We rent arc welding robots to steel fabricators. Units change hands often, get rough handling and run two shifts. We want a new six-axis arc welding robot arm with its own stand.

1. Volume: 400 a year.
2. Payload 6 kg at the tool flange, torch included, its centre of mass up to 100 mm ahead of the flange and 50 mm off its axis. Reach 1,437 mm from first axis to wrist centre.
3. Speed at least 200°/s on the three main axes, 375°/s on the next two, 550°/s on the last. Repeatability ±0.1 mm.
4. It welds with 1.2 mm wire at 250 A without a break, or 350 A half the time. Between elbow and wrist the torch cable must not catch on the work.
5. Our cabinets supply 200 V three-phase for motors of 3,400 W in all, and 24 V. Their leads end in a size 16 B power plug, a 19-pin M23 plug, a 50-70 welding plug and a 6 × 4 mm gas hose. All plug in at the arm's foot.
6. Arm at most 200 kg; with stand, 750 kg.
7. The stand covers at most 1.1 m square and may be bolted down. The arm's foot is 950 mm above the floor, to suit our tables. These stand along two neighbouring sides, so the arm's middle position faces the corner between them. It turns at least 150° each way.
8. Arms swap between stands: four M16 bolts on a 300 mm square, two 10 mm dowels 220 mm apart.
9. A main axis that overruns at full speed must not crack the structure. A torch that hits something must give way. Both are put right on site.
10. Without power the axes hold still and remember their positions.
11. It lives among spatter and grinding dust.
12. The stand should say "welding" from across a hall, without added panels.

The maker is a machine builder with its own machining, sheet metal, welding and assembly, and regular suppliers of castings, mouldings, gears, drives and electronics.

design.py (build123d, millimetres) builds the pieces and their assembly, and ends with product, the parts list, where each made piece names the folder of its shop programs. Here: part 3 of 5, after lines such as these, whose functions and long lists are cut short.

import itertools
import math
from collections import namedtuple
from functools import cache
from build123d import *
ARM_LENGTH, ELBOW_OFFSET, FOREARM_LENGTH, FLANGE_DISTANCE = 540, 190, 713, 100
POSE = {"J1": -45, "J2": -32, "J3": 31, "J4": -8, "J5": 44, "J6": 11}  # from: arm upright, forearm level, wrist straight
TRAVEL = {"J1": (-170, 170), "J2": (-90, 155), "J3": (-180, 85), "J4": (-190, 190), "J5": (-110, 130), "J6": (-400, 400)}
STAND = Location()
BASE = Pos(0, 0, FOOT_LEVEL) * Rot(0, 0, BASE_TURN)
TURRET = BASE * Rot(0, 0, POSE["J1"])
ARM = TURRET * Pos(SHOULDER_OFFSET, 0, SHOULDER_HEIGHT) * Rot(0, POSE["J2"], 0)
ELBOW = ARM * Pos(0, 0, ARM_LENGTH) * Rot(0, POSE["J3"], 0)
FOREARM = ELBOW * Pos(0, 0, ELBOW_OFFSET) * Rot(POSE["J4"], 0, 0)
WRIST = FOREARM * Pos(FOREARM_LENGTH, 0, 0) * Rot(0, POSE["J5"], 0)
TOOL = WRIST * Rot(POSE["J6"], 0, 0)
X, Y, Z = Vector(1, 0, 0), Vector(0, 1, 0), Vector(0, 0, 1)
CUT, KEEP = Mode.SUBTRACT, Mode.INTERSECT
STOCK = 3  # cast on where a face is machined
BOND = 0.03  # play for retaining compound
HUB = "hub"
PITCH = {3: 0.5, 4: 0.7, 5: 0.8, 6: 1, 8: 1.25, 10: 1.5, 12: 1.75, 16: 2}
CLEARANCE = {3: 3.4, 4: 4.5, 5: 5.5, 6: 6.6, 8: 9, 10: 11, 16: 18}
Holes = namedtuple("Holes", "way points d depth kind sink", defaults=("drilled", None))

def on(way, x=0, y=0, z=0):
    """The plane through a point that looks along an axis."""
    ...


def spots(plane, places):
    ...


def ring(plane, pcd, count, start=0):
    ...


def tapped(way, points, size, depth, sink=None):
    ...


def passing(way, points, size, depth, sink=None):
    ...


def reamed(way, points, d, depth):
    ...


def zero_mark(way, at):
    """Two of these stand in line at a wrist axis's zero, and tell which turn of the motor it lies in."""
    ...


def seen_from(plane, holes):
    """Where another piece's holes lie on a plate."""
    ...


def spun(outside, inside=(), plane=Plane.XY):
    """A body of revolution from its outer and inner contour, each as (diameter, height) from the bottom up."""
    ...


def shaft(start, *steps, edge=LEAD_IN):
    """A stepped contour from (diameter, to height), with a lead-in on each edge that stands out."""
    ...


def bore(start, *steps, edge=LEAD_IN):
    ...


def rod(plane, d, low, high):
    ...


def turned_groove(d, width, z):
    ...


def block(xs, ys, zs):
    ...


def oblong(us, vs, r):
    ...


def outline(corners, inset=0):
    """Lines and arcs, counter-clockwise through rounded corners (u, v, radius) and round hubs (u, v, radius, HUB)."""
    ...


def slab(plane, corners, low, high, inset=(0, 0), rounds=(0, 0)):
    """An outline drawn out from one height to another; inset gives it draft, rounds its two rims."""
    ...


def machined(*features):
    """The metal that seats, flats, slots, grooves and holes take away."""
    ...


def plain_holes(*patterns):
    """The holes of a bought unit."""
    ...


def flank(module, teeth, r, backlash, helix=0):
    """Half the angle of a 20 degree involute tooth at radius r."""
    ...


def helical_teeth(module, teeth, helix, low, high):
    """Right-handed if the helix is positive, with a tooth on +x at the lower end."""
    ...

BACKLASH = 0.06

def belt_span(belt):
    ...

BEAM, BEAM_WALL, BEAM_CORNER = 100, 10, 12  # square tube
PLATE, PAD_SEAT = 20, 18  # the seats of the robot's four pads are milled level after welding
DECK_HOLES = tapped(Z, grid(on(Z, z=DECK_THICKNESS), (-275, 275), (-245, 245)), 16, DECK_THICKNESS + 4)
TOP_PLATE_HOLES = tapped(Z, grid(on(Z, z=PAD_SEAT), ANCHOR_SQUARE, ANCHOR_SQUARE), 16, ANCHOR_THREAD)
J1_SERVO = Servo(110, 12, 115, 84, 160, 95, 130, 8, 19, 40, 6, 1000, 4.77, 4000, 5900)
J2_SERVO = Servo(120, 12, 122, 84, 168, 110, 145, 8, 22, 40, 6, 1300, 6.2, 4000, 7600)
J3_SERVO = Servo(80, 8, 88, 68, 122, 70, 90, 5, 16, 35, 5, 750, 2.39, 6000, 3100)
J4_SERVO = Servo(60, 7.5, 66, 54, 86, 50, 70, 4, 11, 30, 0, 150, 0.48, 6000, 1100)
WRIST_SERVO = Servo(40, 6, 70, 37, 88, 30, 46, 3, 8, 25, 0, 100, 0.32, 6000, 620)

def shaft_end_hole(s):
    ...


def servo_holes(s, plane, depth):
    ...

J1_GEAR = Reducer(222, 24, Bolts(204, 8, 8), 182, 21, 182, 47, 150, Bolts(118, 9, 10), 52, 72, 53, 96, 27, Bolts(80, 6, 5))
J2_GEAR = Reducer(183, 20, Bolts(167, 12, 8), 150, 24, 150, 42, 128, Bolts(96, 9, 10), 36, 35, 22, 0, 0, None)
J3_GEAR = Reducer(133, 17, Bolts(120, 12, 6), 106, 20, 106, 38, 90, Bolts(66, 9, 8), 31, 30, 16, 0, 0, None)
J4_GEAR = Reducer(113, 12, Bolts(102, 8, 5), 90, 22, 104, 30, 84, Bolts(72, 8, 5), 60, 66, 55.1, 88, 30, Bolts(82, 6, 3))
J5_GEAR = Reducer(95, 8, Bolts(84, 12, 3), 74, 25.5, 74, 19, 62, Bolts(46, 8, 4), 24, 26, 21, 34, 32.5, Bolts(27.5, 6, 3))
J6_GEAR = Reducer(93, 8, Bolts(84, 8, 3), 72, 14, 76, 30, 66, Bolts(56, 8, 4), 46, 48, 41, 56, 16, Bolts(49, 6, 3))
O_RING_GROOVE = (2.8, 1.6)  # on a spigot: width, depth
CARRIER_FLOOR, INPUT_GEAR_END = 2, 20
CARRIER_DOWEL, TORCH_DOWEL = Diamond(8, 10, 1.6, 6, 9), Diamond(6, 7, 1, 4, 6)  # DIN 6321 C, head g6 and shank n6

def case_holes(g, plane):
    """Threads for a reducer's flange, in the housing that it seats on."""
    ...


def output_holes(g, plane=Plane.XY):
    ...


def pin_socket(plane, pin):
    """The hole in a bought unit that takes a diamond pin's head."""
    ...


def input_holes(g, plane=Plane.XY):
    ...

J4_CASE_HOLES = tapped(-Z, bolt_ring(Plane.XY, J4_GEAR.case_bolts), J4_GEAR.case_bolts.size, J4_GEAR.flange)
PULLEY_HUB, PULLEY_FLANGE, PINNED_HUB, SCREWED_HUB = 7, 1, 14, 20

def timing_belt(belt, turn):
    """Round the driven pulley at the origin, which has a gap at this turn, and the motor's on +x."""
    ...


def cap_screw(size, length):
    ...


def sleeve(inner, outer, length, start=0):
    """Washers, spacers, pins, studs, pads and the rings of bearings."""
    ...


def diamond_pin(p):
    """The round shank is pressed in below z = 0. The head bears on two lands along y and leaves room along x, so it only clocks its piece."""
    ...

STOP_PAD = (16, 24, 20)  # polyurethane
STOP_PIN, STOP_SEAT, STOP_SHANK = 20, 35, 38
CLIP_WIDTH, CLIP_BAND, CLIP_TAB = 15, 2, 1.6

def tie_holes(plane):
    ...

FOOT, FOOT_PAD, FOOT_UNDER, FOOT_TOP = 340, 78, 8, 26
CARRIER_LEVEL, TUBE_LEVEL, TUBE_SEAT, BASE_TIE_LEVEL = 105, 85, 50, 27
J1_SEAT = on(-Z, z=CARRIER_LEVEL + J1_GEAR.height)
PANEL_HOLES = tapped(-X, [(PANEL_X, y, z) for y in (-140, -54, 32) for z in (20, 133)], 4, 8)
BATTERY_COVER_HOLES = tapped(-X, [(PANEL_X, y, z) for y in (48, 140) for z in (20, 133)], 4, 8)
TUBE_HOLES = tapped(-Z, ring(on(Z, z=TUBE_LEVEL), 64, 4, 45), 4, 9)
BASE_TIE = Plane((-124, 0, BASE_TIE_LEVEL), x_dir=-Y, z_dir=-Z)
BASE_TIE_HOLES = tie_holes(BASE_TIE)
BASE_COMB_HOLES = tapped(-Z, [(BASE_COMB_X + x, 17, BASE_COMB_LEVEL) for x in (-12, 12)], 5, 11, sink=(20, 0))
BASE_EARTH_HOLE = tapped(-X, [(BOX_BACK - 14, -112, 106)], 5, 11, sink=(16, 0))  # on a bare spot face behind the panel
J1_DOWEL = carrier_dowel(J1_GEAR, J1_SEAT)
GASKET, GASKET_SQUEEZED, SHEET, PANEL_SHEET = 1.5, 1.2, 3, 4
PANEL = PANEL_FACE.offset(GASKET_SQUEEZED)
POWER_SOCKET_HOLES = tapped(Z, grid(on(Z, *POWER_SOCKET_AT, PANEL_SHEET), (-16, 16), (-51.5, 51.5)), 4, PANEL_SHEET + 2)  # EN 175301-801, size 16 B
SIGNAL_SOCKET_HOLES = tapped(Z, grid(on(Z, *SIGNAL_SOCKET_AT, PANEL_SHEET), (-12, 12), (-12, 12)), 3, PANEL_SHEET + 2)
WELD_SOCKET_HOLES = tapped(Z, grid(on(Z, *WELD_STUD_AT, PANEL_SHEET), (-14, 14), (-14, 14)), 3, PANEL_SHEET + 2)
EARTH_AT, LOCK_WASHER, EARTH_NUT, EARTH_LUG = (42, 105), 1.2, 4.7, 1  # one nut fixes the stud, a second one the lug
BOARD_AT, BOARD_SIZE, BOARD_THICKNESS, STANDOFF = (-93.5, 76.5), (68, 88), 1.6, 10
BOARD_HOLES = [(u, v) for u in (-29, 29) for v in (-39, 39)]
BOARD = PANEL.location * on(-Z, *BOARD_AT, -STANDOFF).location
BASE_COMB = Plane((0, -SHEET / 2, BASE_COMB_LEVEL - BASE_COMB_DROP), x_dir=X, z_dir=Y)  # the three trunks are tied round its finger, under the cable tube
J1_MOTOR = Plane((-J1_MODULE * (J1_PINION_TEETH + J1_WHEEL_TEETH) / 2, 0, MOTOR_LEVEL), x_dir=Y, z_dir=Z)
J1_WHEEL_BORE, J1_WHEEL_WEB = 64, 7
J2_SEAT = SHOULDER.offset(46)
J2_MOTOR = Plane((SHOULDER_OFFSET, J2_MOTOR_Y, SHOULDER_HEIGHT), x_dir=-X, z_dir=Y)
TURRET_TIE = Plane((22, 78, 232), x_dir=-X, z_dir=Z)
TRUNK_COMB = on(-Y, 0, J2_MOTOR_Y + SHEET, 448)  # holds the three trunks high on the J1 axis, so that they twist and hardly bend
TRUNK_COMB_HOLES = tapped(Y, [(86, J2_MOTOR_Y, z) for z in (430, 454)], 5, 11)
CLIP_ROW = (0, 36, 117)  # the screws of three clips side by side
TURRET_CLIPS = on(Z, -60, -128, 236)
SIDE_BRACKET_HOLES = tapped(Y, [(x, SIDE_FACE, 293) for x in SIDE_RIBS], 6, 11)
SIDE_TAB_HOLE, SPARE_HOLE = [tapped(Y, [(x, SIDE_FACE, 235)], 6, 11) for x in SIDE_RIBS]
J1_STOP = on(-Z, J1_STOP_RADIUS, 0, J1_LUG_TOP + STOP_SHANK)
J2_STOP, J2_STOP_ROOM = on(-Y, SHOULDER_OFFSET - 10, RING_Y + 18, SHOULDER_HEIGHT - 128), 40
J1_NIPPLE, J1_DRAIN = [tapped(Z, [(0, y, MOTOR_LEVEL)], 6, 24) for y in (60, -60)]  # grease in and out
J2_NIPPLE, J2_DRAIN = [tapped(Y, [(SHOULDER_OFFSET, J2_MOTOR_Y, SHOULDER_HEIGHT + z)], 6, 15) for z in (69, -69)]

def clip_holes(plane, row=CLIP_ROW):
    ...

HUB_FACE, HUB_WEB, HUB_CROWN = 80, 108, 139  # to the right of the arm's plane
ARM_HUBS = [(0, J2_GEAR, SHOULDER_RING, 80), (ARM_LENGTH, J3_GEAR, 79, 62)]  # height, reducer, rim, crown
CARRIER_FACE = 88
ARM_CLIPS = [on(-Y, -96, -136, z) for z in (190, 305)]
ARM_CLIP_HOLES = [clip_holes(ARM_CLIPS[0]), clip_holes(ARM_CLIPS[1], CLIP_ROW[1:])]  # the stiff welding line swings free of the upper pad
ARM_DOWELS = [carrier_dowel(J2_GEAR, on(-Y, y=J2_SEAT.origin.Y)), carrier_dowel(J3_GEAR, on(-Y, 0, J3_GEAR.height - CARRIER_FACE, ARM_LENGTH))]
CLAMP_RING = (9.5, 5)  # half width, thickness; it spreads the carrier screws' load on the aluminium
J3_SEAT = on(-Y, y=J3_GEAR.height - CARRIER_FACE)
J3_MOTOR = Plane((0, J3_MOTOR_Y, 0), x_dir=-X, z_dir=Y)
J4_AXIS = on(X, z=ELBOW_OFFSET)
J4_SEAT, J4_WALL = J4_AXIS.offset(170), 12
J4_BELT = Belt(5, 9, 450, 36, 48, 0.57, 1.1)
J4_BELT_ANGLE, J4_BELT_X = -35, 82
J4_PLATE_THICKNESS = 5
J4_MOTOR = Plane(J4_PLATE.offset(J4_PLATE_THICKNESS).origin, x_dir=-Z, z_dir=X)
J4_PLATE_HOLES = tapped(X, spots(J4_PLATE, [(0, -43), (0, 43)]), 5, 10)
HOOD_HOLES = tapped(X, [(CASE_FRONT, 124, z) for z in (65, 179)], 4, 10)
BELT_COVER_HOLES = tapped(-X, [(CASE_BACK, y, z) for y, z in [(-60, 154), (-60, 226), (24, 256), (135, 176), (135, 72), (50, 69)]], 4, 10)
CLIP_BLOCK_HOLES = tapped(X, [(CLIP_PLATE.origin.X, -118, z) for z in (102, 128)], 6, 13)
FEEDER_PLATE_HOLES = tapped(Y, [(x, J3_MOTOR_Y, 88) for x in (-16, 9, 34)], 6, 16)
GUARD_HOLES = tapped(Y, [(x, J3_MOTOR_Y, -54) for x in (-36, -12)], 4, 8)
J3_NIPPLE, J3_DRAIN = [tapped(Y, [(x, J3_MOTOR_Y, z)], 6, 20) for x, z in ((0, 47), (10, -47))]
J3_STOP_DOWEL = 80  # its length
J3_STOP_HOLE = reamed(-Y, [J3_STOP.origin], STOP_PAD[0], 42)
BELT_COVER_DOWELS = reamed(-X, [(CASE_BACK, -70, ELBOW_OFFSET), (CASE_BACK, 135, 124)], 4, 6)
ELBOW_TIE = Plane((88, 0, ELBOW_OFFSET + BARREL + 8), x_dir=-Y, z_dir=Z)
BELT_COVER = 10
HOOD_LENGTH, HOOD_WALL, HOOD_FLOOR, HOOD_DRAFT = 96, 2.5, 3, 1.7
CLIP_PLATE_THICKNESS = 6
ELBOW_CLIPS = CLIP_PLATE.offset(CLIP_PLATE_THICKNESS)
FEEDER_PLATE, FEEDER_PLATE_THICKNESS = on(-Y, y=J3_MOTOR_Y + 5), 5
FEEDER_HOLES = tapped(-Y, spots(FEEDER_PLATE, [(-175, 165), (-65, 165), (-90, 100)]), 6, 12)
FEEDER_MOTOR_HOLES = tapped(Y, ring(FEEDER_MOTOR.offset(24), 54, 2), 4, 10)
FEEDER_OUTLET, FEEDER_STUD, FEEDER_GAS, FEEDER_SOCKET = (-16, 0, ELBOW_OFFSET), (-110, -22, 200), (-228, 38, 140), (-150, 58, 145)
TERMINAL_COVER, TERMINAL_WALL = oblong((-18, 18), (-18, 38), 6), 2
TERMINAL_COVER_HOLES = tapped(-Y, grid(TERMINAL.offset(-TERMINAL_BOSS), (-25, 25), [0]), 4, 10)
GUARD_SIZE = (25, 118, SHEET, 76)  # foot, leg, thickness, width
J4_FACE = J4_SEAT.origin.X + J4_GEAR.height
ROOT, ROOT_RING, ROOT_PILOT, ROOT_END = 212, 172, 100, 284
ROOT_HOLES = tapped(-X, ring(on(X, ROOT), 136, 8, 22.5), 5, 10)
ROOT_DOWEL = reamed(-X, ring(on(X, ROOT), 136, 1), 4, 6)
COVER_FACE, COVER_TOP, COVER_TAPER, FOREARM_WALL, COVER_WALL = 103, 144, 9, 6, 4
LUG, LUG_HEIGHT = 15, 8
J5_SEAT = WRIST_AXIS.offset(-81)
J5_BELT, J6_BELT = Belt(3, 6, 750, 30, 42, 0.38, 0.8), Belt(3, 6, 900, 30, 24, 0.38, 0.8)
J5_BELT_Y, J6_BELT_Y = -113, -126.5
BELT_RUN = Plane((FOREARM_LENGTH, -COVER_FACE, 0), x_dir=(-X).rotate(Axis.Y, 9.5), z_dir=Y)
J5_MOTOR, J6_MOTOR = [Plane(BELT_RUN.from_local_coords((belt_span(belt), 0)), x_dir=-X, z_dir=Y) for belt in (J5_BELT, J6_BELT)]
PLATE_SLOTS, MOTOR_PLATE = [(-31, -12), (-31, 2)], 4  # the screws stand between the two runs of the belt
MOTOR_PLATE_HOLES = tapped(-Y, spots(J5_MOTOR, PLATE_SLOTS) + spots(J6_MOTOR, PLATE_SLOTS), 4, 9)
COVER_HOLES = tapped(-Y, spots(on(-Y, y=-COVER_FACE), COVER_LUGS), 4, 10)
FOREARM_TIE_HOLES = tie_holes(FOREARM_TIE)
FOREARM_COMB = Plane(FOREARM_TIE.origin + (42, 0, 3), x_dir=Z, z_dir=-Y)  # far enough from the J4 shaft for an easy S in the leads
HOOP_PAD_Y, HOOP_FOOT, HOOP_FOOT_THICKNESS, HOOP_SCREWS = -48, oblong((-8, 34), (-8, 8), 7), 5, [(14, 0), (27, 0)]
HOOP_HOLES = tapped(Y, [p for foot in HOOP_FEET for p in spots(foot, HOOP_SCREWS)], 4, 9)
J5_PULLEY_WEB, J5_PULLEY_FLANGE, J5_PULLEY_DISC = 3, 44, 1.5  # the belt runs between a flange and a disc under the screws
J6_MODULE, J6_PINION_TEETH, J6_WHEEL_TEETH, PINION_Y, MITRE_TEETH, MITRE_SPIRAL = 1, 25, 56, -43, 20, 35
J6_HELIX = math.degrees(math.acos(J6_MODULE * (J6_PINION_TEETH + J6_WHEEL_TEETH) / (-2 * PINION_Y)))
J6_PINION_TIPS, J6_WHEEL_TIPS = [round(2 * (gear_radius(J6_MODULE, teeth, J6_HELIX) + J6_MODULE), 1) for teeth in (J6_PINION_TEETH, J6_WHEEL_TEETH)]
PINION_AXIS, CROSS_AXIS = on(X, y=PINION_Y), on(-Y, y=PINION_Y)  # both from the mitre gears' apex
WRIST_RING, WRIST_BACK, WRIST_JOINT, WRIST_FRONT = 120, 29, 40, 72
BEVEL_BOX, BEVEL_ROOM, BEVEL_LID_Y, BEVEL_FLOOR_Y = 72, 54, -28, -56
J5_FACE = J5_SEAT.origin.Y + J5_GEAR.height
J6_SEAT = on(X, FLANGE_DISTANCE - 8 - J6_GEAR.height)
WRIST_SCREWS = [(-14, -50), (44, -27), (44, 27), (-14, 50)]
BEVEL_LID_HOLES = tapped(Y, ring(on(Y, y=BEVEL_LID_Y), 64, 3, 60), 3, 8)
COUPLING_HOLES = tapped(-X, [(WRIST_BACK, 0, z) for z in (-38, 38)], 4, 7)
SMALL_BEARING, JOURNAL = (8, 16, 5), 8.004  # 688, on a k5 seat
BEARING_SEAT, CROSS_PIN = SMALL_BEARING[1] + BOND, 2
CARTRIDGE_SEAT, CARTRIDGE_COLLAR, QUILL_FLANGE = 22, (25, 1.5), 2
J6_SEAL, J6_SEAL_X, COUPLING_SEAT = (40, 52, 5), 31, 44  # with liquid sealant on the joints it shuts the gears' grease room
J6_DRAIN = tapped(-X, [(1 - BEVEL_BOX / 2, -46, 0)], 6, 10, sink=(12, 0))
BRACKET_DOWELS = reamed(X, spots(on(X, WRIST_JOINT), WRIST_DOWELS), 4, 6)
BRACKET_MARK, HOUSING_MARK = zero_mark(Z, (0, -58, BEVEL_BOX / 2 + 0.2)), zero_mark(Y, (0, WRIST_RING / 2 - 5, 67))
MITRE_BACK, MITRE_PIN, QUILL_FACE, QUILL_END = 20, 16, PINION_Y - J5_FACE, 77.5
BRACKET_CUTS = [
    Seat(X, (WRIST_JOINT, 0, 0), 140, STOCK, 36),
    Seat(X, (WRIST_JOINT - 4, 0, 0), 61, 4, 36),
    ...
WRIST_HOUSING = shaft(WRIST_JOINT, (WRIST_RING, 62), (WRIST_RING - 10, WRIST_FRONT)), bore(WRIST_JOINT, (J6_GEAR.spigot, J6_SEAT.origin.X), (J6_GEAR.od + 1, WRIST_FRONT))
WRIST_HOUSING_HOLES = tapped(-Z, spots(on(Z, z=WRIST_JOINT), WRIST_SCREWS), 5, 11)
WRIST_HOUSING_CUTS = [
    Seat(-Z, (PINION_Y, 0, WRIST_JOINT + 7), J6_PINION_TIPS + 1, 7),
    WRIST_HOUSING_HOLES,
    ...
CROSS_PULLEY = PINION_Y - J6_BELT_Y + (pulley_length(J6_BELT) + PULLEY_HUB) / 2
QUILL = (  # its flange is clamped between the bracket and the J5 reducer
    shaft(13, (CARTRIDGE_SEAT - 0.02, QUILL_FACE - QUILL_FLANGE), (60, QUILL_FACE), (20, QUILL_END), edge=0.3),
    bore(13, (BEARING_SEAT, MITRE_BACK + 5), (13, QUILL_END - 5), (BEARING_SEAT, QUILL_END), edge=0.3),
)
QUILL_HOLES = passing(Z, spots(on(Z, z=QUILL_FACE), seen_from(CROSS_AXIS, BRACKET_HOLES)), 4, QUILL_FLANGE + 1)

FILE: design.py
CARTRIDGE = (  # a bearing close behind each of the pinion shaft's two gears
    shaft(MITRE_BACK, (CARTRIDGE_SEAT - BOND, WRIST_JOINT - CARTRIDGE_COLLAR[1]), (CARTRIDGE_COLLAR[0], WRIST_JOINT), edge=0.3),
    bore(MITRE_BACK, (BEARING_SEAT, MITRE_BACK + 5), (13, WRIST_JOINT - 5), (BEARING_SEAT, WRIST_JOINT), edge=0.3),
)
CROSS_RELIEF = (7.8, MITRE_BACK + 6, QUILL_END - 6)  # between the bearings: diameter, from, to
CROSS_SHAFT = shaft(9, (JOURNAL, CROSS_RELIEF[1]), CROSS_RELIEF[::2], (JOURNAL, CROSS_PULLEY))
CROSS_SHAFT_HOLES = Holes(X, [Vector(4, 0, z) for z in (MITRE_PIN, CROSS_PULLEY - PULLEY_HUB / 2)], CROSS_PIN, 9)
J6_TEETH = (WRIST_JOINT + 0.5, J6_SEAT.origin.X - J6_GEAR.hub_end)
PINION_SHAFT = shaft(9, (JOURNAL, WRIST_JOINT), (10.4, J6_TEETH[0]), (J6_PINION_TIPS, J6_TEETH[1] + 0.5), edge=0.2)
PINION_SHAFT_HOLE = Holes(X, [Vector(4, 0, MITRE_PIN)], CROSS_PIN, 9)
J6_WHEEL_BORE = 43
J6_WHEEL = shaft(J6_TEETH[0], (J6_WHEEL_TIPS, J6_TEETH[1]), edge=0.3), bore(J6_TEETH[0], (J6_WHEEL_BORE, J6_TEETH[1]), edge=0.3)
J6_WHEEL_HOLES = passing(Z, ring(on(Z, z=J6_TEETH[1]), *J6_GEAR.hub_bolts[:2]), 3, 7)
TOOL_TUBE = (J6_SEAL[0], J6_SEAL_X - FLANGE_DISTANCE, -11)  # the seal's track: diameter, from, to
TOOL_FLANGE = shaft(TOOL_TUBE[1], TOOL_TUBE[::2], (J6_GEAR.output_bore - 0.02, -8), (80, 0)), bore(TOOL_TUBE[1], (36, -3), (44, 0))
TOOL_HOLES = tapped(Z, ring(Plane.XY, 70, 6, 7.5), 4, 10)
TOOL_DOWEL = reamed(Z, ring(Plane.XY, 70, 1, 112.5), TORCH_DOWEL.shank, 10)
TOOL_FLANGE_HOLES = [passing(Z, ring(Plane.XY, *J6_GEAR.output_bolts[:2]), 4, 9, sink=(8, 4.4)), TOOL_HOLES, TOOL_DOWEL]


def bracket_casting():
    with BuildPart() as bracket:
        add(rod(on(X), WRIST_RING, WRIST_BACK, WRIST_JOINT + STOCK))
        add([spun(shaft(WRIST_BACK - STOCK, (22, WRIST_JOINT + STOCK), edge=2), plane=on(X, 0, *p)) for p in WRIST_SCREWS[1:3]])
        add([slab(on(X), oblong((-22, 22), zs, 12), WRIST_BACK - STOCK, WRIST_JOINT + STOCK) for zs in ((-63, -26), (26, 63))])
        add(slab(on(-Y), [(0, 0, BEVEL_BOX / 2, HUB), (36, -38, 3), (36, 38, 3)], -BEVEL_LID_Y - STOCK, 2 + STOCK - J5_FACE))
        add([rod(on(X), COUPLING_SEAT - 2 * STOCK, WRIST_BACK - 5, 50), spun(shaft(BEVEL_FLOOR_Y + STOCK, (BEVEL_ROOM - 2 * STOCK, -23), edge=2), plane=on(Y))], mode=CUT)
    return bracket.part


def make_wrist_bracket():
    with BuildPart() as bracket:
        add(bracket_casting())
        add(machined(*BRACKET_CUTS, BRACKET_MARK), mode=CUT)
    return bracket.part


def make_wrist_housing():
    with BuildPart() as housing:
        add(spun(*WRIST_HOUSING))
        add(machined(*WRIST_HOUSING_CUTS, HOUSING_MARK), mode=CUT)
    return housing.part


BEVEL_LID = 1.5  # set on liquid sealant, over greased gears


def make_bevel_lid():
    with BuildPart() as lid:
        with BuildSketch():
            add(Face(outline([(0, 0, BEVEL_BOX / 2, HUB), (28.5, -37, 3), (28.5, 37, 3)])))
            with Locations(seen_from(on(Y), BEVEL_LID_HOLES)):
                Circle(CLEARANCE[3] / 2, mode=CUT)
        extrude(amount=BEVEL_LID)
    return lid.part


def make_quill():
    with BuildPart() as quill:
        add(spun(*QUILL))
        add(machined(QUILL_HOLES), mode=CUT)
    return quill.part


def make_bearing_cartridge():
    with BuildPart() as cartridge:
        add(spun(*CARTRIDGE))
    return cartridge.part


def make_cross_shaft():
    with BuildPart() as cross:
        add(spun(CROSS_SHAFT))
        add(machined(CROSS_SHAFT_HOLES), mode=CUT)
    return cross.part


def make_pinion_shaft():
    with BuildPart() as pinion:
        add([helical_teeth(J6_MODULE, J6_PINION_TEETH, J6_HELIX, J6_TEETH[0], J6_TEETH[1] + 1), rod(Plane.XY, SMALL_BEARING[1], 0, J6_TEETH[1])])
        add(spun(PINION_SHAFT), mode=KEEP)
        add(machined(PINION_SHAFT_HOLE), mode=CUT)
    return pinion.part


def make_j6_wheel():
    with BuildPart() as wheel:
        add(helical_teeth(J6_MODULE, J6_WHEEL_TEETH, -J6_HELIX, J6_TEETH[0], J6_TEETH[1] + 1))
        add(spun(*J6_WHEEL), mode=KEEP)
        add(machined(J6_WHEEL_HOLES), mode=CUT)
    return wheel.part


def make_tool_flange():
    with BuildPart() as flange:
        add(spun(*TOOL_FLANGE))
        add(machined(*TOOL_FLANGE_HOLES), mode=CUT)
    return flange.part


def make_mitre_gear(hand):
    """Module 1, its apex at the origin; the teeth are laid out on the back cone, and wind toward the apex."""
    r, slant = MITRE_TEETH / 2, Vector(1, 0, -1).normalized()
    cone = r * math.sqrt(2)
    heights = (-1.25, -0.6, 0, 0.6, 1.2)
    widths = [(cone + h) * math.radians(90 / cone - flank(1, 2 * cone, cone + h, 2 * BACKLASH)) for h in heights]
    gap = [Vector(r, way * w, r) + slant * h for way in (1, -1) for h, w in list(zip(heights, widths))[::way]]
    winding = hand * math.degrees(math.tan(math.radians(MITRE_SPIRAL)) * cone / r)
    sections = [Wire.make_polygon([(p * share).rotate(Axis.Z, winding * math.log(share)) for p in gap]) for share in (0.6, 0.75, 0.9, 1.1)]
    with BuildPart() as gear:
        add(spun([(15, 6.5), (21.4, 9.3), (17, 11.5), (14, 11.5), (14, MITRE_BACK - 0.5), (10.4, MITRE_BACK - 0.5), (10.4, MITRE_BACK)], [(12, 8), (8, 8), (8, MITRE_BACK)]))
        with PolarLocations(0, MITRE_TEETH):
            add(Solid.make_loft(sections), mode=CUT)
        add(rod(on(X, z=MITRE_PIN), CROSS_PIN, -r, r), mode=CUT)
    return gear.part


# ---------------------------------------------------------------- torch: heights along J6 count from the wrist's centre, the neck bends toward -y
# Current, gas and wire pass from the rotary coupling through a flexible link and the pull drive into the gas-cooled neck;
# flange, nose, jacket and nozzle are insulated from them. The link lets the collision mount tilt by 10 degrees.
PLUG, PLUG_DEPTH, GAS_WAY = 16, 20, 9  # in each of the sockets for current and gas
LINER, LINER_SEAT, GAS_BORE, GAS_BORE_AT = (1.6, 4), (4.2, 8), 2.2, 3.6  # the wire runs in a liner from seat to seat, the gas beside it
# A plug of the torch cable: crimp sleeve, contact carrier and pin, each (diameter, to depth). A key clocks it, a dog point locks it
CABLE_PLUG, PLUG_KEY, PLUG_DOG = [(28, 16), (22, 26), (PLUG, 42)], (4, 2), 3.5
PLUG_DIMPLE = Holes(-Y, [Vector(0, -CABLE_PLUG[1][0] / 2, 21)], PLUG_DOG + 0.1, 2.2)
# The cable ends deep in the hollow wrist, behind a bell mouth, which leaves it a long arc at both ends of J5's travel
COUPLING_INLET, COUPLING_BODY, COUPLING_HEAD, COUPLING_EARS = 58, 35, 46, 4
BELL_MOUTH = [(40, WRIST_BACK - COUPLING_EARS), (35.5, 27), (33, 29.5), (31.5, 33), (29.5, 42), (28.5, COUPLING_INLET)]
COUPLING_LOCK = tapped(-Y, [(0, -COUPLING_BODY / 2, COUPLING_INLET + PLUG_DIMPLE.points[0].Z)], 5, 6.5)
FEEDER_LOCK = tapped(Z, [Vector(FEEDER_OUTLET) + (-PLUG_DIMPLE.points[0].Z, 0, 24)], 5, 13)
PLUG_TIP = COUPLING_INLET + CABLE_PLUG[-1][1]
ROTOR_START, STATOR_END, LINK_START, LINK_SEAT, ROTOR_END, STATOR_SPIGOT, ROTOR_NECK, ROTOR_FLATS = 87, 101, 104, 120, 124, 20, 24, 27
MOUNT_END, DRIVE_START, DRIVE_END, NOSE_END = 146, 154, 246, 329
DRIVE_BODY, DRIVE_BOX, DRIVE_BOX_END, DRIVE_DEPTH = 58, 48, 272, 52
WRIST_LINER = (PLUG_TIP - LINER_SEAT[1] + 0.2, DRIVE_START + PLUG_DEPTH + LINER_SEAT[1])  # from, to; it turns and slides in the plug
MOUNT_HOLES = tapped(Z, ring(on(Z, z=MOUNT_END), 73, 3, 90), 5, 10)
DRIVE_BACK_HOLES = tapped(-Z, ring(on(Z, z=DRIVE_START), 44, 4, 45), 4, 9)
DRIVE_FRONT_HOLES = tapped(Z, ring(on(Z, z=DRIVE_END), 44, 4, 45), 4, 10)
DRIVE_GUARD_HOLES = tapped(-Y, [(0, -DRIVE_DEPTH, z) for z in (195, 255)], 4, 8)
DRIVE_SIDE_HOLES = [tapped(way, [30 * way + (0, -37, 263)], 4, 8) for way in (X, -X)]
END_PLATE_HOLES = tapped(Z, [(x, -42, DRIVE_BOX_END) for x in (-16, 16)], 4, 8)
MOUNT_SEAT, DRIVE_SPIGOT = 84, 32
TORCH_FLANGE = shaft(MOUNT_END, (MOUNT_SEAT - 0.04, DRIVE_START)), bore(MOUNT_END, (DRIVE_SPIGOT, DRIVE_START))
MOUNT_PIN, DRIVE_PIN = (0, -34), (14, -32)  # they clock the flange to the mount, and the pull drive to the flange
TORCH_FLANGE_DOWELS = reamed(-Z, spots(on(Z, z=MOUNT_END), [MOUNT_PIN, DRIVE_PIN]), TORCH_DOWEL.shank, 10)
DRIVE_DOWEL = reamed(Z, [(*DRIVE_PIN, DRIVE_START)], TORCH_DOWEL.shank, 10)
TORCH_FLANGE_HOLES = [TORCH_FLANGE_DOWELS, passing(-Z, MOUNT_HOLES.points, 5, 9), passing(-Z, ring(on(Z, z=MOUNT_END), 44, 4, 45), 4, 9, sink=(8, 4.4))]
NECK, NECK_START, NECK_BEND, NECK_RADIUS, NECK_ANGLE, NECK_END = PLUG, DRIVE_END - PLUG_DEPTH, 368, 70, 45, 28
Tube = namedtuple("Tube", "d wall start end")  # from a height, to a length beyond the bend
NECK_PLUG_END, NECK_SPACER = 280, 4  # a ring at each end parts the jacket from what is live
# The bender takes one tube at a time, so the jacket is a strip-wound steel hose that slides over the bent conductor
CONDUCTOR, NECK_SLEEVE, JACKET = Tube(13, 2, 266, NECK_END), Tube(14.3, 0.65, NECK_PLUG_END, NECK_END), Tube(NECK, 0.8, NECK_PLUG_END + NECK_SPACER, NECK_END - NECK_SPACER)
NECK_PLUG = shaft(NECK_START, (PLUG - 0.02, NECK_PLUG_END)), bore(NECK_START, (GAS_WAY, CONDUCTOR.start), (CONDUCTOR.d + 0.1, NECK_PLUG_END), edge=0.3)
NECK_GROOVE = (PLUG - 2 * O_RING_GROOVE[1], O_RING_GROOVE[0], NECK_START + 4)  # for its O-ring: diameter, width, middle
TORCH_NOSE = shaft(DRIVE_END, (DRIVE_BODY, 273), (48, 295), (32, NOSE_END), edge=2), bore(DRIVE_END, (NECK + 0.2, NOSE_END))
TORCH_NOSE_HOLES = passing(Z, ring(on(Z, z=295), 44, 4, 45), 4, 50, sink=(8, 32))
NECK_SCREW_HOLE = tapped(Y, [(0, DRIVE_BODY / 2, 260)], 8, 24)
NECK_DIMPLE = Holes(Y, [Vector(0, NECK / 2, NECK_SCREW_HOLE.points[0].Z)], 5.6, 1.7)  # the screw's dog point keys the neck
NECK_TIP = Pos(0, -NECK_RADIUS, NECK_BEND) * Rot(NECK_ANGLE, 0, 0) * Pos(0, NECK_RADIUS, NECK_END)
NECK_THREAD, INSULATOR_THREAD, NOZZLE_THREAD = (10, 1), (12, PITCH[12]), (18, 1)
NECK_THREAD_DEPTH, TIP_START = 14, 48
DIFFUSER = shaft(-12, (10, 0), (NECK, 4), (12, 31), (9.6, 56)), [(5, -12), (5, 56)]
DIFFUSER_RELIEF = (8.5, 2)  # diameter and width, behind the neck's thread
DIFFUSER_TIP_HOLE = tapped(Z, [(0, 0, 56)], 6, 10)
GAS_HOLES = [Holes(way, [way * 4.8 + Z * 44], 2, 11) for way in (X, Y)]
INSULATOR = shaft(-10, (20, 24), (26, 30), (NOZZLE_THREAD[0], 42)), bore(-10, (NECK + 0.2, 4), (12.4, 7), (INSULATOR_THREAD[0], 34), (10.25, 42), edge=0.3)
NOZZLE = [(21, 30), (22, 30.5), (22, 72), (18, 90)], [(18.6, 30), (18.6, 32), (18, 32.3), (18, 44), (17, 44), (17, 47), (15, 48), (15, 90)]


def plug_key(play=0):
    (_, start), (d, end) = CABLE_PLUG[:2]
    return block((-PLUG_KEY[0] / 2 - play, PLUG_KEY[0] / 2 + play), (0, d / 2 + PLUG_KEY[1] + play), (start, end))


def cable_socket(mouth):
    """The room for a plug of the torch cable; the plane looks into it."""
    steps = [(d + 0.04, depth + (0.5 if d == PLUG else 0)) for d, depth in CABLE_PLUG]
    return mouth.location * (spun(bore(0, *steps, (GAS_WAY, steps[-1][1] + 3))) + plug_key(0.05))


def wire_and_gas_ways(low, high):
    return [rod(on(Z, x), d, low, high) for x, d in ((0, LINER[0]), (-GAS_BORE_AT, GAS_BORE), (GAS_BORE_AT, GAS_BORE))]


def liner_seat(mouth):
    """A cone leads the liner in; the plane looks out of it."""
    d, depth = LINER_SEAT
    return spun([(d, -depth), (d, -2.5), (GAS_WAY - 1, 0)], plane=mouth)


@cache
def make_cable_plug():
    end = CABLE_PLUG[-1][1]
    with BuildPart() as plug:
        add([spun(shaft(0, *CABLE_PLUG)), plug_key()])
        add([*wire_and_gas_ways(0, end), liner_seat(on(Z, z=end)), *plain_holes(PLUG_DIMPLE)], mode=CUT)
    return plug.part


def make_coupling_stator():
    back = WRIST_BACK - COUPLING_EARS
    with BuildPart() as stator:
        add(spun(shaft(back, (COUPLING_HEAD, WRIST_BACK), (COUPLING_SEAT - 0.03, WRIST_BACK + 1.5), (COUPLING_BODY, ROTOR_START - 0.1), (STATOR_SPIGOT, STATOR_END), edge=0.3)))
        add(slab(Plane.XY, [(0, -38, 8, HUB), (24, 0, 20), (0, 38, 8, HUB), (-24, 0, 20)], back, WRIST_BACK))
        add([spun(BELL_MOUTH), cable_socket(on(Z, z=COUPLING_INLET))], mode=CUT)
        add(plain_holes(passing(Z, [(0, y, WRIST_BACK) for y in (-38, 38)], 4, COUPLING_EARS), COUPLING_LOCK._replace(depth=8)), mode=CUT)
    return stator.part


def rotor_flats(across, end):
    return [block(xs, (-14, 14), (FLANGE_DISTANCE - 2.5, end)) for xs in ((-16, -across / 2), (across / 2, 16))]


def make_coupling_rotor():
    with BuildPart() as rotor:
        inside = bore(ROTOR_START, (STATOR_SPIGOT + 0.1, STATOR_END + 0.1), (GAS_WAY, LINK_START - 0.5), (PLUG + 0.04, LINK_SEAT), edge=0.3) + [(PLUG + 4, ROTOR_END)]
        add(spun(shaft(ROTOR_START, (30, FLANGE_DISTANCE - 3), (26, FLANGE_DISTANCE - 2), (ROTOR_NECK, ROTOR_END), edge=0.3), inside))
    return rotor.part


def make_rotor_insulator():
    """It carries the slip rings' lead clear of the live rotor; the collision mount's fixed foot turns it by two flats, with play."""
    with BuildPart() as insulator:
        add(sleeve(ROTOR_NECK, 30, ROTOR_END - FLANGE_DISTANCE + 2, FLANGE_DISTANCE - 2))
        add(rotor_flats(ROTOR_FLATS, ROTOR_END), mode=CUT)
    return insulator.part


def make_torch_link():
    low, high = LINK_SEAT, DRIVE_START
    with BuildPart() as link:  # copper braid round a gas hose, in a ribbed sheath, between two plugs
        ribs = [(PLUG + 1 if k % 2 else PLUG - 2, z) for k, z in enumerate(range(low + 2, high - 1, 3))]
        add(spun(shaft(LINK_START, (PLUG, low)) + ribs + shaft(high, (PLUG, high + PLUG_DEPTH)), bore(LINK_START, (GAS_WAY, high + PLUG_DEPTH))))
    return link.part


def make_collision_mount():
    with BuildPart() as mount:
        lip = MOUNT_END + 3
        add(spun(shaft(76, (98, 104), (92, 109), (98, 128), (90, lip), edge=1), bore(76, (84, FLANGE_DISTANCE), (31, MOUNT_END), (MOUNT_SEAT, lip))))
        add(spun(shaft(FLANGE_DISTANCE - 2.5, (43.97, FLANGE_DISTANCE + 2)), bore(FLANGE_DISTANCE - 2.5, (31, FLANGE_DISTANCE + 2))))
        add([*rotor_flats(ROTOR_FLATS + 0.6, 112), rod(on(-Y, *MOUNT_SOCKET), 8, -6, 0)])
        with Locations((0, 0, 90)), PolarLocations(47, 10):  # the heads of its own screws
            add(Rot(0, 90, 0) * cap_screw(4, 3))
        add(machined(passing(Z, spots(on(Z, z=MOUNT_END), seen_from(Plane.XY, TOOL_HOLES)), 4, 47, sink=(8, 36)), zero_mark(Y, (0, 49, 80))), mode=CUT)
        add([*plain_holes(MOUNT_HOLES), pin_socket(on(Z, *TOOL_DOWEL.points[0]).offset(FLANGE_DISTANCE), TORCH_DOWEL)], mode=CUT)
        add([rod(on(-Y, *ROTOR_LEAD), 8, -2, 40), pin_socket(on(-Z, *MOUNT_PIN, MOUNT_END), TORCH_DOWEL)], mode=CUT)
        add(block((-4, 4), (-19, 0), (FLANGE_DISTANCE - 3, ROTOR_LEAD[2])), mode=CUT)  # unplugged, the lead follows the coupling back until its set screw is free
    return mount.part

def make_pull_drive():
    with BuildPart() as drive:
        add(rod(Plane.XY, DRIVE_BODY, DRIVE_START, DRIVE_END))
        add(slab(Plane.XY, oblong((-DRIVE_BOX / 2, DRIVE_BOX / 2), (-DRIVE_DEPTH, 0), 4), DRIVE_START, DRIVE_END))
        add(slab(Plane.XY, oblong((-DRIVE_BOX / 2, DRIVE_BOX / 2), (-DRIVE_DEPTH, -32), 4), DRIVE_END, DRIVE_BOX_END))
        add([sleeve(22, DRIVE_SPIGOT - 0.03, 3, DRIVE_START - 3), rod(on(-Y, *DRIVE_SOCKET), 8, -6, 0)])
        add([rod(on(h.way, *h.points[0]), 8, -7, 0) for h in DRIVE_SIDE_HOLES])  # bosses for the guard's cheeks
        mouth = [(PLUG + 0.04, -PLUG_DEPTH), (PLUG + 0.04, -1), (PLUG + 1, 0)]
        add([spun(mouth, plane=on(way, z=z)) for way, z in ((-Z, DRIVE_START), (Z, DRIVE_END))], mode=CUT)
        add([*wire_and_gas_ways(DRIVE_START, DRIVE_END), liner_seat(on(-Z, z=DRIVE_START + PLUG_DEPTH)), liner_seat(on(Z, z=NECK_START))], mode=CUT)
        add(pin_socket(on(Z, *DRIVE_PIN, DRIVE_START), TORCH_DOWEL), mode=CUT)
        add(plain_holes(DRIVE_BACK_HOLES, DRIVE_FRONT_HOLES, DRIVE_GUARD_HOLES, *DRIVE_SIDE_HOLES, END_PLATE_HOLES), mode=CUT)
    return drive.part


DRIVE_GUARD = Plane((0, -DRIVE_DEPTH - 2, DRIVE_START + 1), x_dir=Z, z_dir=Y)
DRIVE_GUARD_WIDTH, DRIVE_GUARD_SHEET = 64, 2
ROTOR_LEAD, MOUNT_SOCKET, DRIVE_SOCKET = (0, -15, 106.5), (0, -50, 138), (0, -DRIVE_DEPTH - 4, 168)
DRIVE_GUARD_SIDE = [(0, 30), (74, 30), (74, 68), (113, 68), (116, 30)]  # along the torch, height
DRIVE_GUARD_CHEEK_HOLE = DRIVE_GUARD.to_local_coords(DRIVE_SIDE_HOLES[0].points[0])


def make_drive_guard():
    length, t = DRIVE_GUARD_SIDE[-1][0], DRIVE_GUARD_SHEET
    with BuildPart() as guard:
        with BuildSketch(Plane.YZ):
            RectangleRounded(DRIVE_GUARD_WIDTH, 100, 2 * t, align=(Align.CENTER, Align.MIN))
            offset(amount=-t, mode=CUT)
        extrude(amount=length)
        with BuildSketch(Plane.XZ):
            Polygon((0, 0), (length, 0), *DRIVE_GUARD_SIDE[::-1], align=None)
        extrude(amount=DRIVE_GUARD_WIDTH, both=True, mode=KEEP)
        with Locations(seen_from(DRIVE_GUARD, DRIVE_GUARD_HOLES)):
            Hole(CLEARANCE[4] / 2)
        with Locations(DRIVE_GUARD.to_local_coords(Vector(DRIVE_SOCKET))):
            Hole(5)
        add(rod(on(Y, *DRIVE_GUARD_CHEEK_HOLE), CLEARANCE[4], -DRIVE_GUARD_WIDTH, DRIVE_GUARD_WIDTH), mode=CUT)
    return guard.part


def make_drive_end_plate():
    with BuildPart() as plate:
        with BuildSketch():
            add(Face(outline(oblong((-DRIVE_GUARD_WIDTH / 2, DRIVE_GUARD_WIDTH / 2), (-DRIVE_DEPTH - 3, -32), 4))))
            with Locations(seen_from(Plane.XY, END_PLATE_HOLES)):
                Circle(CLEARANCE[4] / 2, mode=CUT)
        extrude(amount=SHEET)
    return plate.part


def make_torch_flange():
    with BuildPart() as flange:
        add(spun(*TORCH_FLANGE))
        add(machined(*TORCH_FLANGE_HOLES), mode=CUT)
    return flange.part


def make_torch_nose():
    with BuildPart() as nose:
        add(spun(*TORCH_NOSE))
        add(machined(TORCH_NOSE_HOLES, NECK_SCREW_HOLE), mode=CUT)
    return nose.part


def bent_tube(t):
    with BuildPart() as tube:
        with BuildLine(Plane.YZ):
            straight = Line((0, t.start), (0, NECK_BEND))
            bend = JernArc(straight @ 1, straight % 1, NECK_RADIUS, NECK_ANGLE)
            Line(bend @ 1, bend @ 1 + (bend % 1) * t.end)
        with BuildSketch(Plane.XY.offset(t.start)):
            Circle(t.d / 2)
            Circle(t.d / 2 - t.wall, mode=CUT)
        sweep()
    return tube.part


def make_torch_neck():
    with BuildPart() as neck:
        add(bent_tube(CONDUCTOR))
        add(rod(Plane(NECK_TIP), NECK_THREAD[0], -NECK_THREAD_DEPTH, 0), mode=CUT)
    return neck.part


def make_neck_jacket():
    return bent_tube(JACKET)


def make_neck_plug():
    with BuildPart() as plug:
        add(spun(*NECK_PLUG))
        add([turned_groove(*NECK_GROOVE), *plain_holes(NECK_DIMPLE)], mode=CUT)
    return plug.part


def make_diffuser():
    with BuildPart() as diffuser:
        add(spun(*DIFFUSER))
        with BuildSketch():
            Circle(NECK / 2)
            Circle(DIFFUSER_RELIEF[0] / 2, mode=CUT)
        extrude(amount=-DIFFUSER_RELIEF[1], mode=CUT)
        add(plain_holes(DIFFUSER_TIP_HOLE, *GAS_HOLES), mode=CUT)
    return diffuser.part


def make_insulator():
    with BuildPart() as insulator:
        add(spun(*INSULATOR))
    return insulator.part


def make_nozzle():
    with BuildPart() as nozzle:
        add(spun(*NOZZLE))
    return nozzle.part


def make_contact_tip():
    with BuildPart() as tip:
        add(spun([(6, 48), (6, 56), (8, 56), (8, 82), (4, 88)], [(1.3, 48), (1.3, 88)]))
    return tip.part


# ---------------------------------------------------------------- places
def put(link, plane):
    return link * plane.location


def places(link, holes, lift=0):
    return [put(link, on(holes.way, *(p + holes.way * lift))) for p in holes.points]


def clip_places(link, plane):
    """The clips of the welding line, the signal conduit and the power conduit."""
    return [put(link, plane) * Location((u, 0, 0), turn) for u, turn in zip(CLIP_ROW, (0, 0, 180))]


def turn_in(run, pulley):
    """The angle at which a pulley stands to its belt's run."""
    way = (run.inverse() * pulley).x_axis.direction
    return math.degrees(math.atan2(way.Y, way.X))


def in_mesh(belt, run, driven):
    """On the motor's axis, in the middle of the belt, turned to suit its teeth."""
    return run * Location((belt_span(belt), 0, 0), turn_in(run, driven) * belt.driven / belt.driver)


def laid_belt(belt, run, driven):
    return run * timing_belt(belt, turn_in(run, driven))


def dowels(link, holes, length):
    return [p * sleeve(0, holes.d, length) for p in places(link, holes, -holes.depth)]


def clocking_pin(link, hole, pilot, pin):
    """A diamond pin, with its lands square to the line from the pilot that centres the piece."""
    at, away = hole.points[0], hole.points[0] - pilot
    return put(link, Plane(at, x_dir=away - hole.way * away.dot(hole.way), z_dir=hole.way)) * diamond_pin(pin)


def make_grease_nipple():
    with BuildPart() as nipple:  # DIN 71412 A
        with BuildSketch():
            RegularPolygon(3.5, 6, major_radius=False)
        extrude(amount=3)
        add(spun([(6, -5), (6, 1), (6, 4), (4.5, 6), (6.5, 8), (4, 10)]))
    return nipple.part


DECK_AT, TOP_PLATE_AT = Pos(0, 0, BEAM), BASE * Pos(0, 0, -PAD_SEAT)
PANEL_AT, BOARD_PLACE = put(BASE, PANEL), BASE * BOARD
J1_ROTOR = put(TURRET, J1_MOTOR) * Rot(0, 0, -90)
PINION_AT = put(WRIST, PINION_AXIS) * Rot(0, 0, 180 / J6_PINION_TEETH)
CROSS_AT = put(WRIST, CROSS_AXIS) * Rot(0, 0, 180 / MITRE_TEETH - 180 / J6_PINION_TEETH)
J4_DRIVEN = put(ELBOW, J4_SEAT.offset(-J4_GEAR.hub_end)) * Rot(180, 0, 0)
J5_DRIVEN = put(FOREARM, J5_SEAT.offset(-J5_GEAR.hub_end)) * Rot(180, 0, 0)
J6_DRIVEN = CROSS_AT * Pos(0, 0, CROSS_PULLEY) * Rot(180, 0, 0)
J4_STAGE = (J4_BELT, put(ELBOW, J4_AXIS.offset(J4_BELT_X)) * Rot(0, 0, J4_BELT_ANGLE), J4_DRIVEN)
J5_STAGE = (J5_BELT, put(FOREARM, BELT_RUN.offset(COVER_FACE + J5_BELT_Y)), J5_DRIVEN)
J6_STAGE = (J6_BELT, put(FOREARM, BELT_RUN.offset(COVER_FACE + J6_BELT_Y)), J6_DRIVEN)
J4_ROTOR, J4_DRIVER = [in_mesh(*J4_STAGE) * at for at in (Pos(0, 0, J4_MOTOR.origin.X - J4_BELT_X), Pos(0, 0, 13) * Rot(180, 0, 0))]
J5_ROTOR, J5_DRIVER = [in_mesh(*J5_STAGE) * at for at in (Pos(0, 0, -COVER_FACE - J5_BELT_Y), Pos(0, 0, -11.5))]
J6_ROTOR, J6_DRIVER = [in_mesh(*J6_STAGE) * at for at in (Pos(0, 0, -COVER_FACE - J6_BELT_Y), Pos(0, 0, 11.5) * Rot(180, 0, 0))]
WRIST_AT, TORCH = put(WRIST, on(X)), put(TOOL, on(X))
TOOL_FLANGE_AT = TORCH * Pos(0, 0, FLANGE_DISTANCE)
CLIP_STATIONS = [(TURRET, TURRET_CLIPS), *[(ARM, plane) for plane in ARM_CLIPS], (ELBOW, ELBOW_CLIPS)]
TIE_BARS = {"Tie bar-1": put(BASE, BASE_TIE), "Tie bar-2": put(TURRET, TURRET_TIE), "Tie bar-3": put(ELBOW, ELBOW_TIE)}
COMBS = {**TIE_BARS, "Base comb-1": put(BASE, BASE_COMB), "Trunk comb-1": put(TURRET, TRUNK_COMB), "Forearm comb-1": put(FOREARM, FOREARM_COMB)}
STOPS = [put(TURRET, J1_STOP), put(TURRET, J2_STOP)]
STOP_PADS = [*[at * Pos(0, 0, STOP_SHANK) for at in STOPS], *places(ELBOW, J3_STOP_HOLE, J3_STOP_DOWEL - J3_STOP_HOLE.depth - STOP_PAD[2])]
CABLE_PLUGS = [put(ELBOW, on(-X, *FEEDER_OUTLET)), WRIST_AT * Pos(0, 0, COUPLING_INLET)]
DOWELS = [(WRIST, BRACKET_DOWELS), (FOREARM, ROOT_DOWEL), (ELBOW, BELT_COVER_DOWELS)]
CARRIER_PINS = [(BASE, J1_DOWEL, J1_SEAT.origin), *[(ARM, hole, z * Z) for hole, (z, *_) in zip(ARM_DOWELS, ARM_HUBS)]]
TORCH_PINS = [(TORCH, TORCH_FLANGE_DOWELS), (TORCH, DRIVE_DOWEL), (TOOL_FLANGE_AT, TOOL_DOWEL)]
SMALL_BEARINGS = [CROSS_AT * Pos(0, 0, z) for z in (MITRE_BACK, QUILL_END - 5)] + [PINION_AT * Pos(0, 0, z) for z in (WRIST_JOINT - 5, MITRE_BACK)]
BRACKET_THREADS = output_holes(J5_GEAR, on(Y, y=J5_SEAT.origin.Y))

SEALED = ["J1 drain screw", "J2 drain screw", "J3 drain screw", "J2 gear screw", "J3 gear screw", "J6 drain screw"]  # on copper rings
SEALING_RING = (6.2, 10, 1)
TERMINAL_PIECES = ["Terminal washer", "Terminal lock washer", "Terminal nut", "Terminal cover"]

SCREWS = {  # ISO 4762, class 10.9, with a locking patch: the link, the threads that they go into, the thickness that they clamp, their length
    "Foot bolt": (DECK_AT, DECK_HOLES, PLATE + 3, 50),
    "Anchor bolt": (TOP_PLATE_AT, TOP_PLATE_HOLES, FOOT_TOP + 3, 55),
    "J1 carrier screw": (BASE, output_holes(J1_GEAR, J1_SEAT), CARRIER_LEVEL - TUBE_LEVEL, 35),
    "Tube screw": (BASE, TUBE_HOLES, 5, 12),
    "Base bar screw": (BASE, BASE_TIE_HOLES, SHEET, 12),
    "Base comb screw": (BASE, BASE_COMB_HOLES, SHEET, 12),
    "Panel screw": (BASE, PANEL_HOLES, GASKET_SQUEEZED + PANEL_SHEET, 10),
    "Battery cover screw": (BASE, BATTERY_COVER_HOLES, GASKET_SQUEEZED + PANEL_SHEET, 10),
    "Power socket screw": (PANEL_AT, POWER_SOCKET_HOLES, 4, 8),
    "Signal socket screw": (PANEL_AT, SIGNAL_SOCKET_HOLES, 3, 6),
    "Weld socket screw": (PANEL_AT, WELD_SOCKET_HOLES, 3, 6),
    "Earth screw": (PANEL_AT, tapped(Z, [(*EARTH_AT, -LOCK_WASHER)], 5, EARTH_NUT), LOCK_WASHER + PANEL_SHEET, 20),
    "Base earth screw": (BASE, BASE_EARTH_HOLE, EARTH_LUG + LOCK_WASHER, 10),
    "Board screw": (BOARD_PLACE, tapped(Z, BOARD_HOLES, 3, 6), BOARD_THICKNESS, 6),
    "J1 wheel screw": (TURRET, input_holes(J1_GEAR, J1_SEAT), J1_WHEEL_WEB, 12),
    "J1 case screw": (TURRET, case_holes(J1_GEAR, J1_SEAT), J1_GEAR.flange, 40),
    "J1 motor screw": (TURRET, servo_holes(J1_SERVO, J1_MOTOR, 0), J1_SERVO.flange, 25),
    "J2 case screw": (TURRET, case_holes(J2_GEAR, J2_SEAT), J2_GEAR.flange, 35),
    "J2 motor screw": (TURRET, servo_holes(J2_SERVO, J2_MOTOR, 0), J2_SERVO.flange, 20),
    "J2 gear screw": (put(TURRET, J2_MOTOR), shaft_end_hole(J2_SERVO), INPUT_GEAR_END + SEALING_RING[2], 30),
    "J1 drain screw": (TURRET, J1_DRAIN, SEALING_RING[2], 12),
    "J2 drain screw": (TURRET, J2_DRAIN, SEALING_RING[2], 12),
    "Side bracket screw": (TURRET, SIDE_BRACKET_HOLES, SHEET, 12),
    "Side tab screw": (TURRET, SIDE_TAB_HOLE, SHEET, 12),
    "Turret clip screw": (TURRET, clip_holes(TURRET_CLIPS), CLIP_TAB, 12),
    "J2 carrier screw": (ARM, output_holes(J2_GEAR, on(-Y, y=J2_SEAT.origin.Y)), HUB_WEB - CARRIER_FACE + CLAMP_RING[1], 40),
    "J3 carrier screw": (ARM * Pos(0, 0, ARM_LENGTH), output_holes(J3_GEAR, J3_SEAT), HUB_WEB - CARRIER_FACE + CLAMP_RING[1], 40),
    "Lower clip screw": (ARM, ARM_CLIP_HOLES[0], CLIP_TAB, 12),
    "Upper clip screw": (ARM, ARM_CLIP_HOLES[1], CLIP_TAB, 12),
    "J3 case screw": (ELBOW, case_holes(J3_GEAR, J3_SEAT), J3_GEAR.flange, 30),
    "J3 motor screw": (ELBOW, servo_holes(J3_SERVO, J3_MOTOR, 0), J3_SERVO.flange, 16),
    "J3 gear screw": (put(ELBOW, J3_MOTOR), shaft_end_hole(J3_SERVO), INPUT_GEAR_END + SEALING_RING[2], 30),
    "J3 drain screw": (ELBOW, J3_DRAIN, SEALING_RING[2], 12),
    "J4 case screw": (put(ELBOW, J4_SEAT), J4_CASE_HOLES, J4_WALL, 20),
    "J4 motor screw": (ELBOW, servo_holes(J4_SERVO, J4_MOTOR, 0), J4_SERVO.flange, 12),
    "J4 plate screw": (ELBOW, J4_PLATE_HOLES, J4_PLATE_THICKNESS, 12),
    "Hood screw": (ELBOW, HOOD_HOLES, HOOD_FLOOR, 10),
    "Belt cover screw": (ELBOW, BELT_COVER_HOLES, BELT_COVER, 16),
    "Clip plate screw": (ELBOW, CLIP_BLOCK_HOLES, CLIP_PLATE_THICKNESS, 16),
    "Elbow clip screw": (ELBOW, clip_holes(ELBOW_CLIPS), CLIP_TAB, 8),
    "Feeder plate screw": (ELBOW, FEEDER_PLATE_HOLES, FEEDER_PLATE_THICKNESS, 16),
    "Feeder screw": (ELBOW, FEEDER_HOLES, FEEDER_PLATE_THICKNESS, 16),
    "Feeder motor screw": (ELBOW, FEEDER_MOTOR_HOLES, 32, 40),
    "Terminal cover screw": (ELBOW, TERMINAL_COVER_HOLES, TERMINAL_WALL, 10),
    "Guard screw": (ELBOW, GUARD_HOLES, GUARD_SIZE[2], 8),
    "Turret bar screw": (TURRET, tie_holes(TURRET_TIE), SHEET, 12),
    "Trunk comb screw": (TURRET, TRUNK_COMB_HOLES, SHEET, 12),
    "Elbow bar screw": (ELBOW, tie_holes(ELBOW_TIE), SHEET, 12),
    "J4 pulley screw": (ELBOW, input_holes(J4_GEAR, J4_SEAT), 5, 10),
    "J4 flange screw": (FOREARM, output_holes(J4_GEAR, on(X, J4_SEAT.origin.X)), 10, 16),
    "Root screw": (FOREARM, ROOT_HOLES, ROOT - J4_FACE, 20),
    "J5 case screw": (FOREARM, case_holes(J5_GEAR, J5_SEAT), J5_GEAR.flange, 16),
    "J5 motor screw": (FOREARM, servo_holes(WRIST_SERVO, J5_MOTOR, 0), WRIST_SERVO.flange, 10),
    "J6 motor screw": (FOREARM, servo_holes(WRIST_SERVO, J6_MOTOR, 0), WRIST_SERVO.flange, 10),
    "Motor plate screw": (FOREARM, MOTOR_PLATE_HOLES, MOTOR_PLATE, 10),
    "Forearm bar screw": (FOREARM, FOREARM_TIE_HOLES, SHEET, 12),
    "Cover screw": (FOREARM, COVER_HOLES, LUG_HEIGHT, 16),
    "Hoop screw": (FOREARM, HOOP_HOLES, HOOP_FOOT_THICKNESS, 12),
    "J5 pulley screw": (FOREARM, input_holes(J5_GEAR, J5_SEAT), J5_PULLEY_WEB + J5_PULLEY_DISC, 8),
    "Wrist bracket screw": (WRIST, BRACKET_THREADS._replace(points=BRACKET_THREADS.points[1:]), BEVEL_FLOOR_Y - J5_FACE, 12),
    "Wrist housing screw": (WRIST_AT, WRIST_HOUSING_HOLES, WRIST_JOINT - WRIST_BACK, 20),
    "Lid screw": (WRIST, BEVEL_LID_HOLES, BEVEL_LID, 8),
    "J6 drain screw": (WRIST, J6_DRAIN, SEALING_RING[2], 8),
    "J6 case screw": (WRIST, case_holes(J6_GEAR, J6_SEAT), J6_GEAR.flange, 16),
    "Coupling screw": (WRIST, COUPLING_HOLES, 4, 10),
    "J6 wheel screw": (WRIST, input_holes(J6_GEAR, J6_SEAT), J6_TEETH[1] - J6_TEETH[0], 10),
    "Tool flange screw": (TOOL, output_holes(J6_GEAR, J6_SEAT), 3.6, 10),
    "Mount screw": (TOOL_FLANGE_AT, TOOL_HOLES, 10, 16),
    "Torch flange screw": (TORCH, MOUNT_HOLES, DRIVE_START - MOUNT_END, 16),
    "Drive screw": (TORCH, DRIVE_BACK_HOLES, 3.6, 10),
    "Nose screw": (TORCH, DRIVE_FRONT_HOLES, 17, 25),
    "Drive guard screw": (TORCH, DRIVE_GUARD_HOLES, DRIVE_GUARD_SHEET, 8),
    "Left cheek screw": (TORCH, DRIVE_SIDE_HOLES[0], DRIVE_GUARD_SHEET, 8),
    "Right cheek screw": (TORCH, DRIVE_SIDE_HOLES[1], DRIVE_GUARD_SHEET, 8),
    "End plate screw": (TORCH, END_PLATE_HOLES, SHEET, 10),
}


def screws(name):
    link, holes, clamped, length = SCREWS[name]
    return [place * cap_screw(holes.d, length) for place in places(link, holes, clamped)]


def copies(*names):
    """The copies of the named screws, the one copy of another piece, or a copy or group as named."""
    counts = [len(SCREWS[name][1].points) if name in SCREWS else 1 for name in names]
    return [name if name[-1].isdigit() or name[0] == "@" else f"{name}-{k + 1}" for name, count in zip(names, counts) for k in range(count)]


def several(name, count):
    return [f"{name}-{k + 1}" for k in range(count)]


def point(link, *at):
    return list((link * Pos(Vector(*at))).position)


def heading(link, way):
    return list((link * Pos(way)).position - link.position)


def step(link, way, travel, *names):
    return {"put": copies(*names), "from": heading(link, way), "travel": travel}


def wind_in(link, way, travel, lead, name):
    """Slanted teeth turn as they slide into mesh; the link's origin lies on their axis."""
    return {**step(link, way, travel, name), "lead": round(lead), "at": point(link, 0, 0, 0)}


def first(*names):
    return {"put": copies(*names)}


def screw_in(*names):
    return [step(SCREWS[name][0], SCREWS[name][1].way, SCREWS[name][3] + 5, name) for name in names]


def lay_belts(*names):
    return {"put": copies(*names), "in_place": "wound"}  # endless: laid over both pulleys, then tensioned by sliding the motor


def thread(male, d, pitch, start, end, link=STAND):
    return {"male": male, "d": d, "pitch": pitch, "from": point(link, 0, 0, start), "to": point(link, 0, 0, end)}


def made(name, material, finish, *threads):
    return {name: {"folder": name.lower().replace(" ", "_"), "material": material, "finish": finish, "threads": list(threads)}}


def bought(name, finish, material, grams, *holes):
    threads = [{"male": False, "d": h.d, "pitch": PITCH[h.d], "from": list(p), "to": list(p - h.way * h.depth)} for h in holes for p in h.points]
    return {"bought": name, "finish": finish, "material": material, "grams": grams, "threads": threads}


def with_stud(entry, d, pitch, start, end, link=STAND):
    return {**entry, "threads": entry["threads"] + [thread(True, d, pitch, start, end, link)]}


def servo_pieces(axis, s):
    name = f"{axis} AC servo motor 200 V {s.watts} W {s.torque} N m, top speed {s.top_rpm} rpm, frame {s.frame}, with shaft seal, 24 V brake and 17-bit absolute encoder"
    parts = [("stator", "black paint", "steel", 0.62), ("rotor", "bright steel", "steel", 0.25), ("brake", "blackened steel", "steel", 0.07), ("encoder", "#26262a paint", "aluminium", 0.06)]
    holes = {"rotor": [shaft_end_hole(s)]} if s.key else {}
    return {f"{axis} {part}": bought(name, finish, material, round(s.grams * share), *holes.get(part, [])) for part, finish, material, share in parts}


def reducer_pieces(axis, g, name, grams, *case_threads):
    return {
        f"{axis} reducer case": bought(name, "blackened steel", "alloy steel", grams[0], *case_threads),
        f"{axis} reducer output": bought(name, "bright steel", "bearing steel", grams[1], output_holes(g)),
        f"{axis} reducer input": bought(name, "bright steel", "alloy steel", grams[2], *([input_holes(g)] if g.hub else [])),
    }


def motor(axis):
    return [f"{axis} stator", f"{axis} brake", f"{axis} encoder"]


def reducer(axis):
    return [f"{axis} reducer case", f"{axis} reducer output", f"{axis} reducer input"]


def hinge(name, carrier, moves, link, way):
    travel = {"range": [limit - POSE[name] for limit in TRAVEL[name]]} if name in TRAVEL else {}
    return {"name": name, "type": "hinge", "on": carrier, "moves": moves, "at": point(link, 0, 0, 0), "axis": heading(link, way), **travel}


def drive(axis, s, ratio, efficiency, speed, most):
    rated = s.torque * ratio * efficiency
    return {"joint": axis, "by": copies(f"{axis} stator", f"{axis} rotor"), "rated": int(rated), "peak": int(min(3 * rated, most)), "speed": min(speed, int(6 * s.top_rpm / ratio)), "brake": True}


RED, GREY, STAND_GREY, PINK = "#b5231f paint", "#36383a paint", "#55575a paint", "#9c3a52 paint"
RATIO = {"J1": 32.54, "J2": 102.17, "J3": 107.66, "J4": 50, "J5": 50, "J6": 30}  # of the reducers
COUPLING = "rotary coupling for torch cables, 350 A, insulated, with a way for wire and gas, and four slip rings 24 V 2 A with lead"
FEEDER = "four-roll wire feeder 24 V 100 W, enclosed and insulated, with gas valve and torch socket"
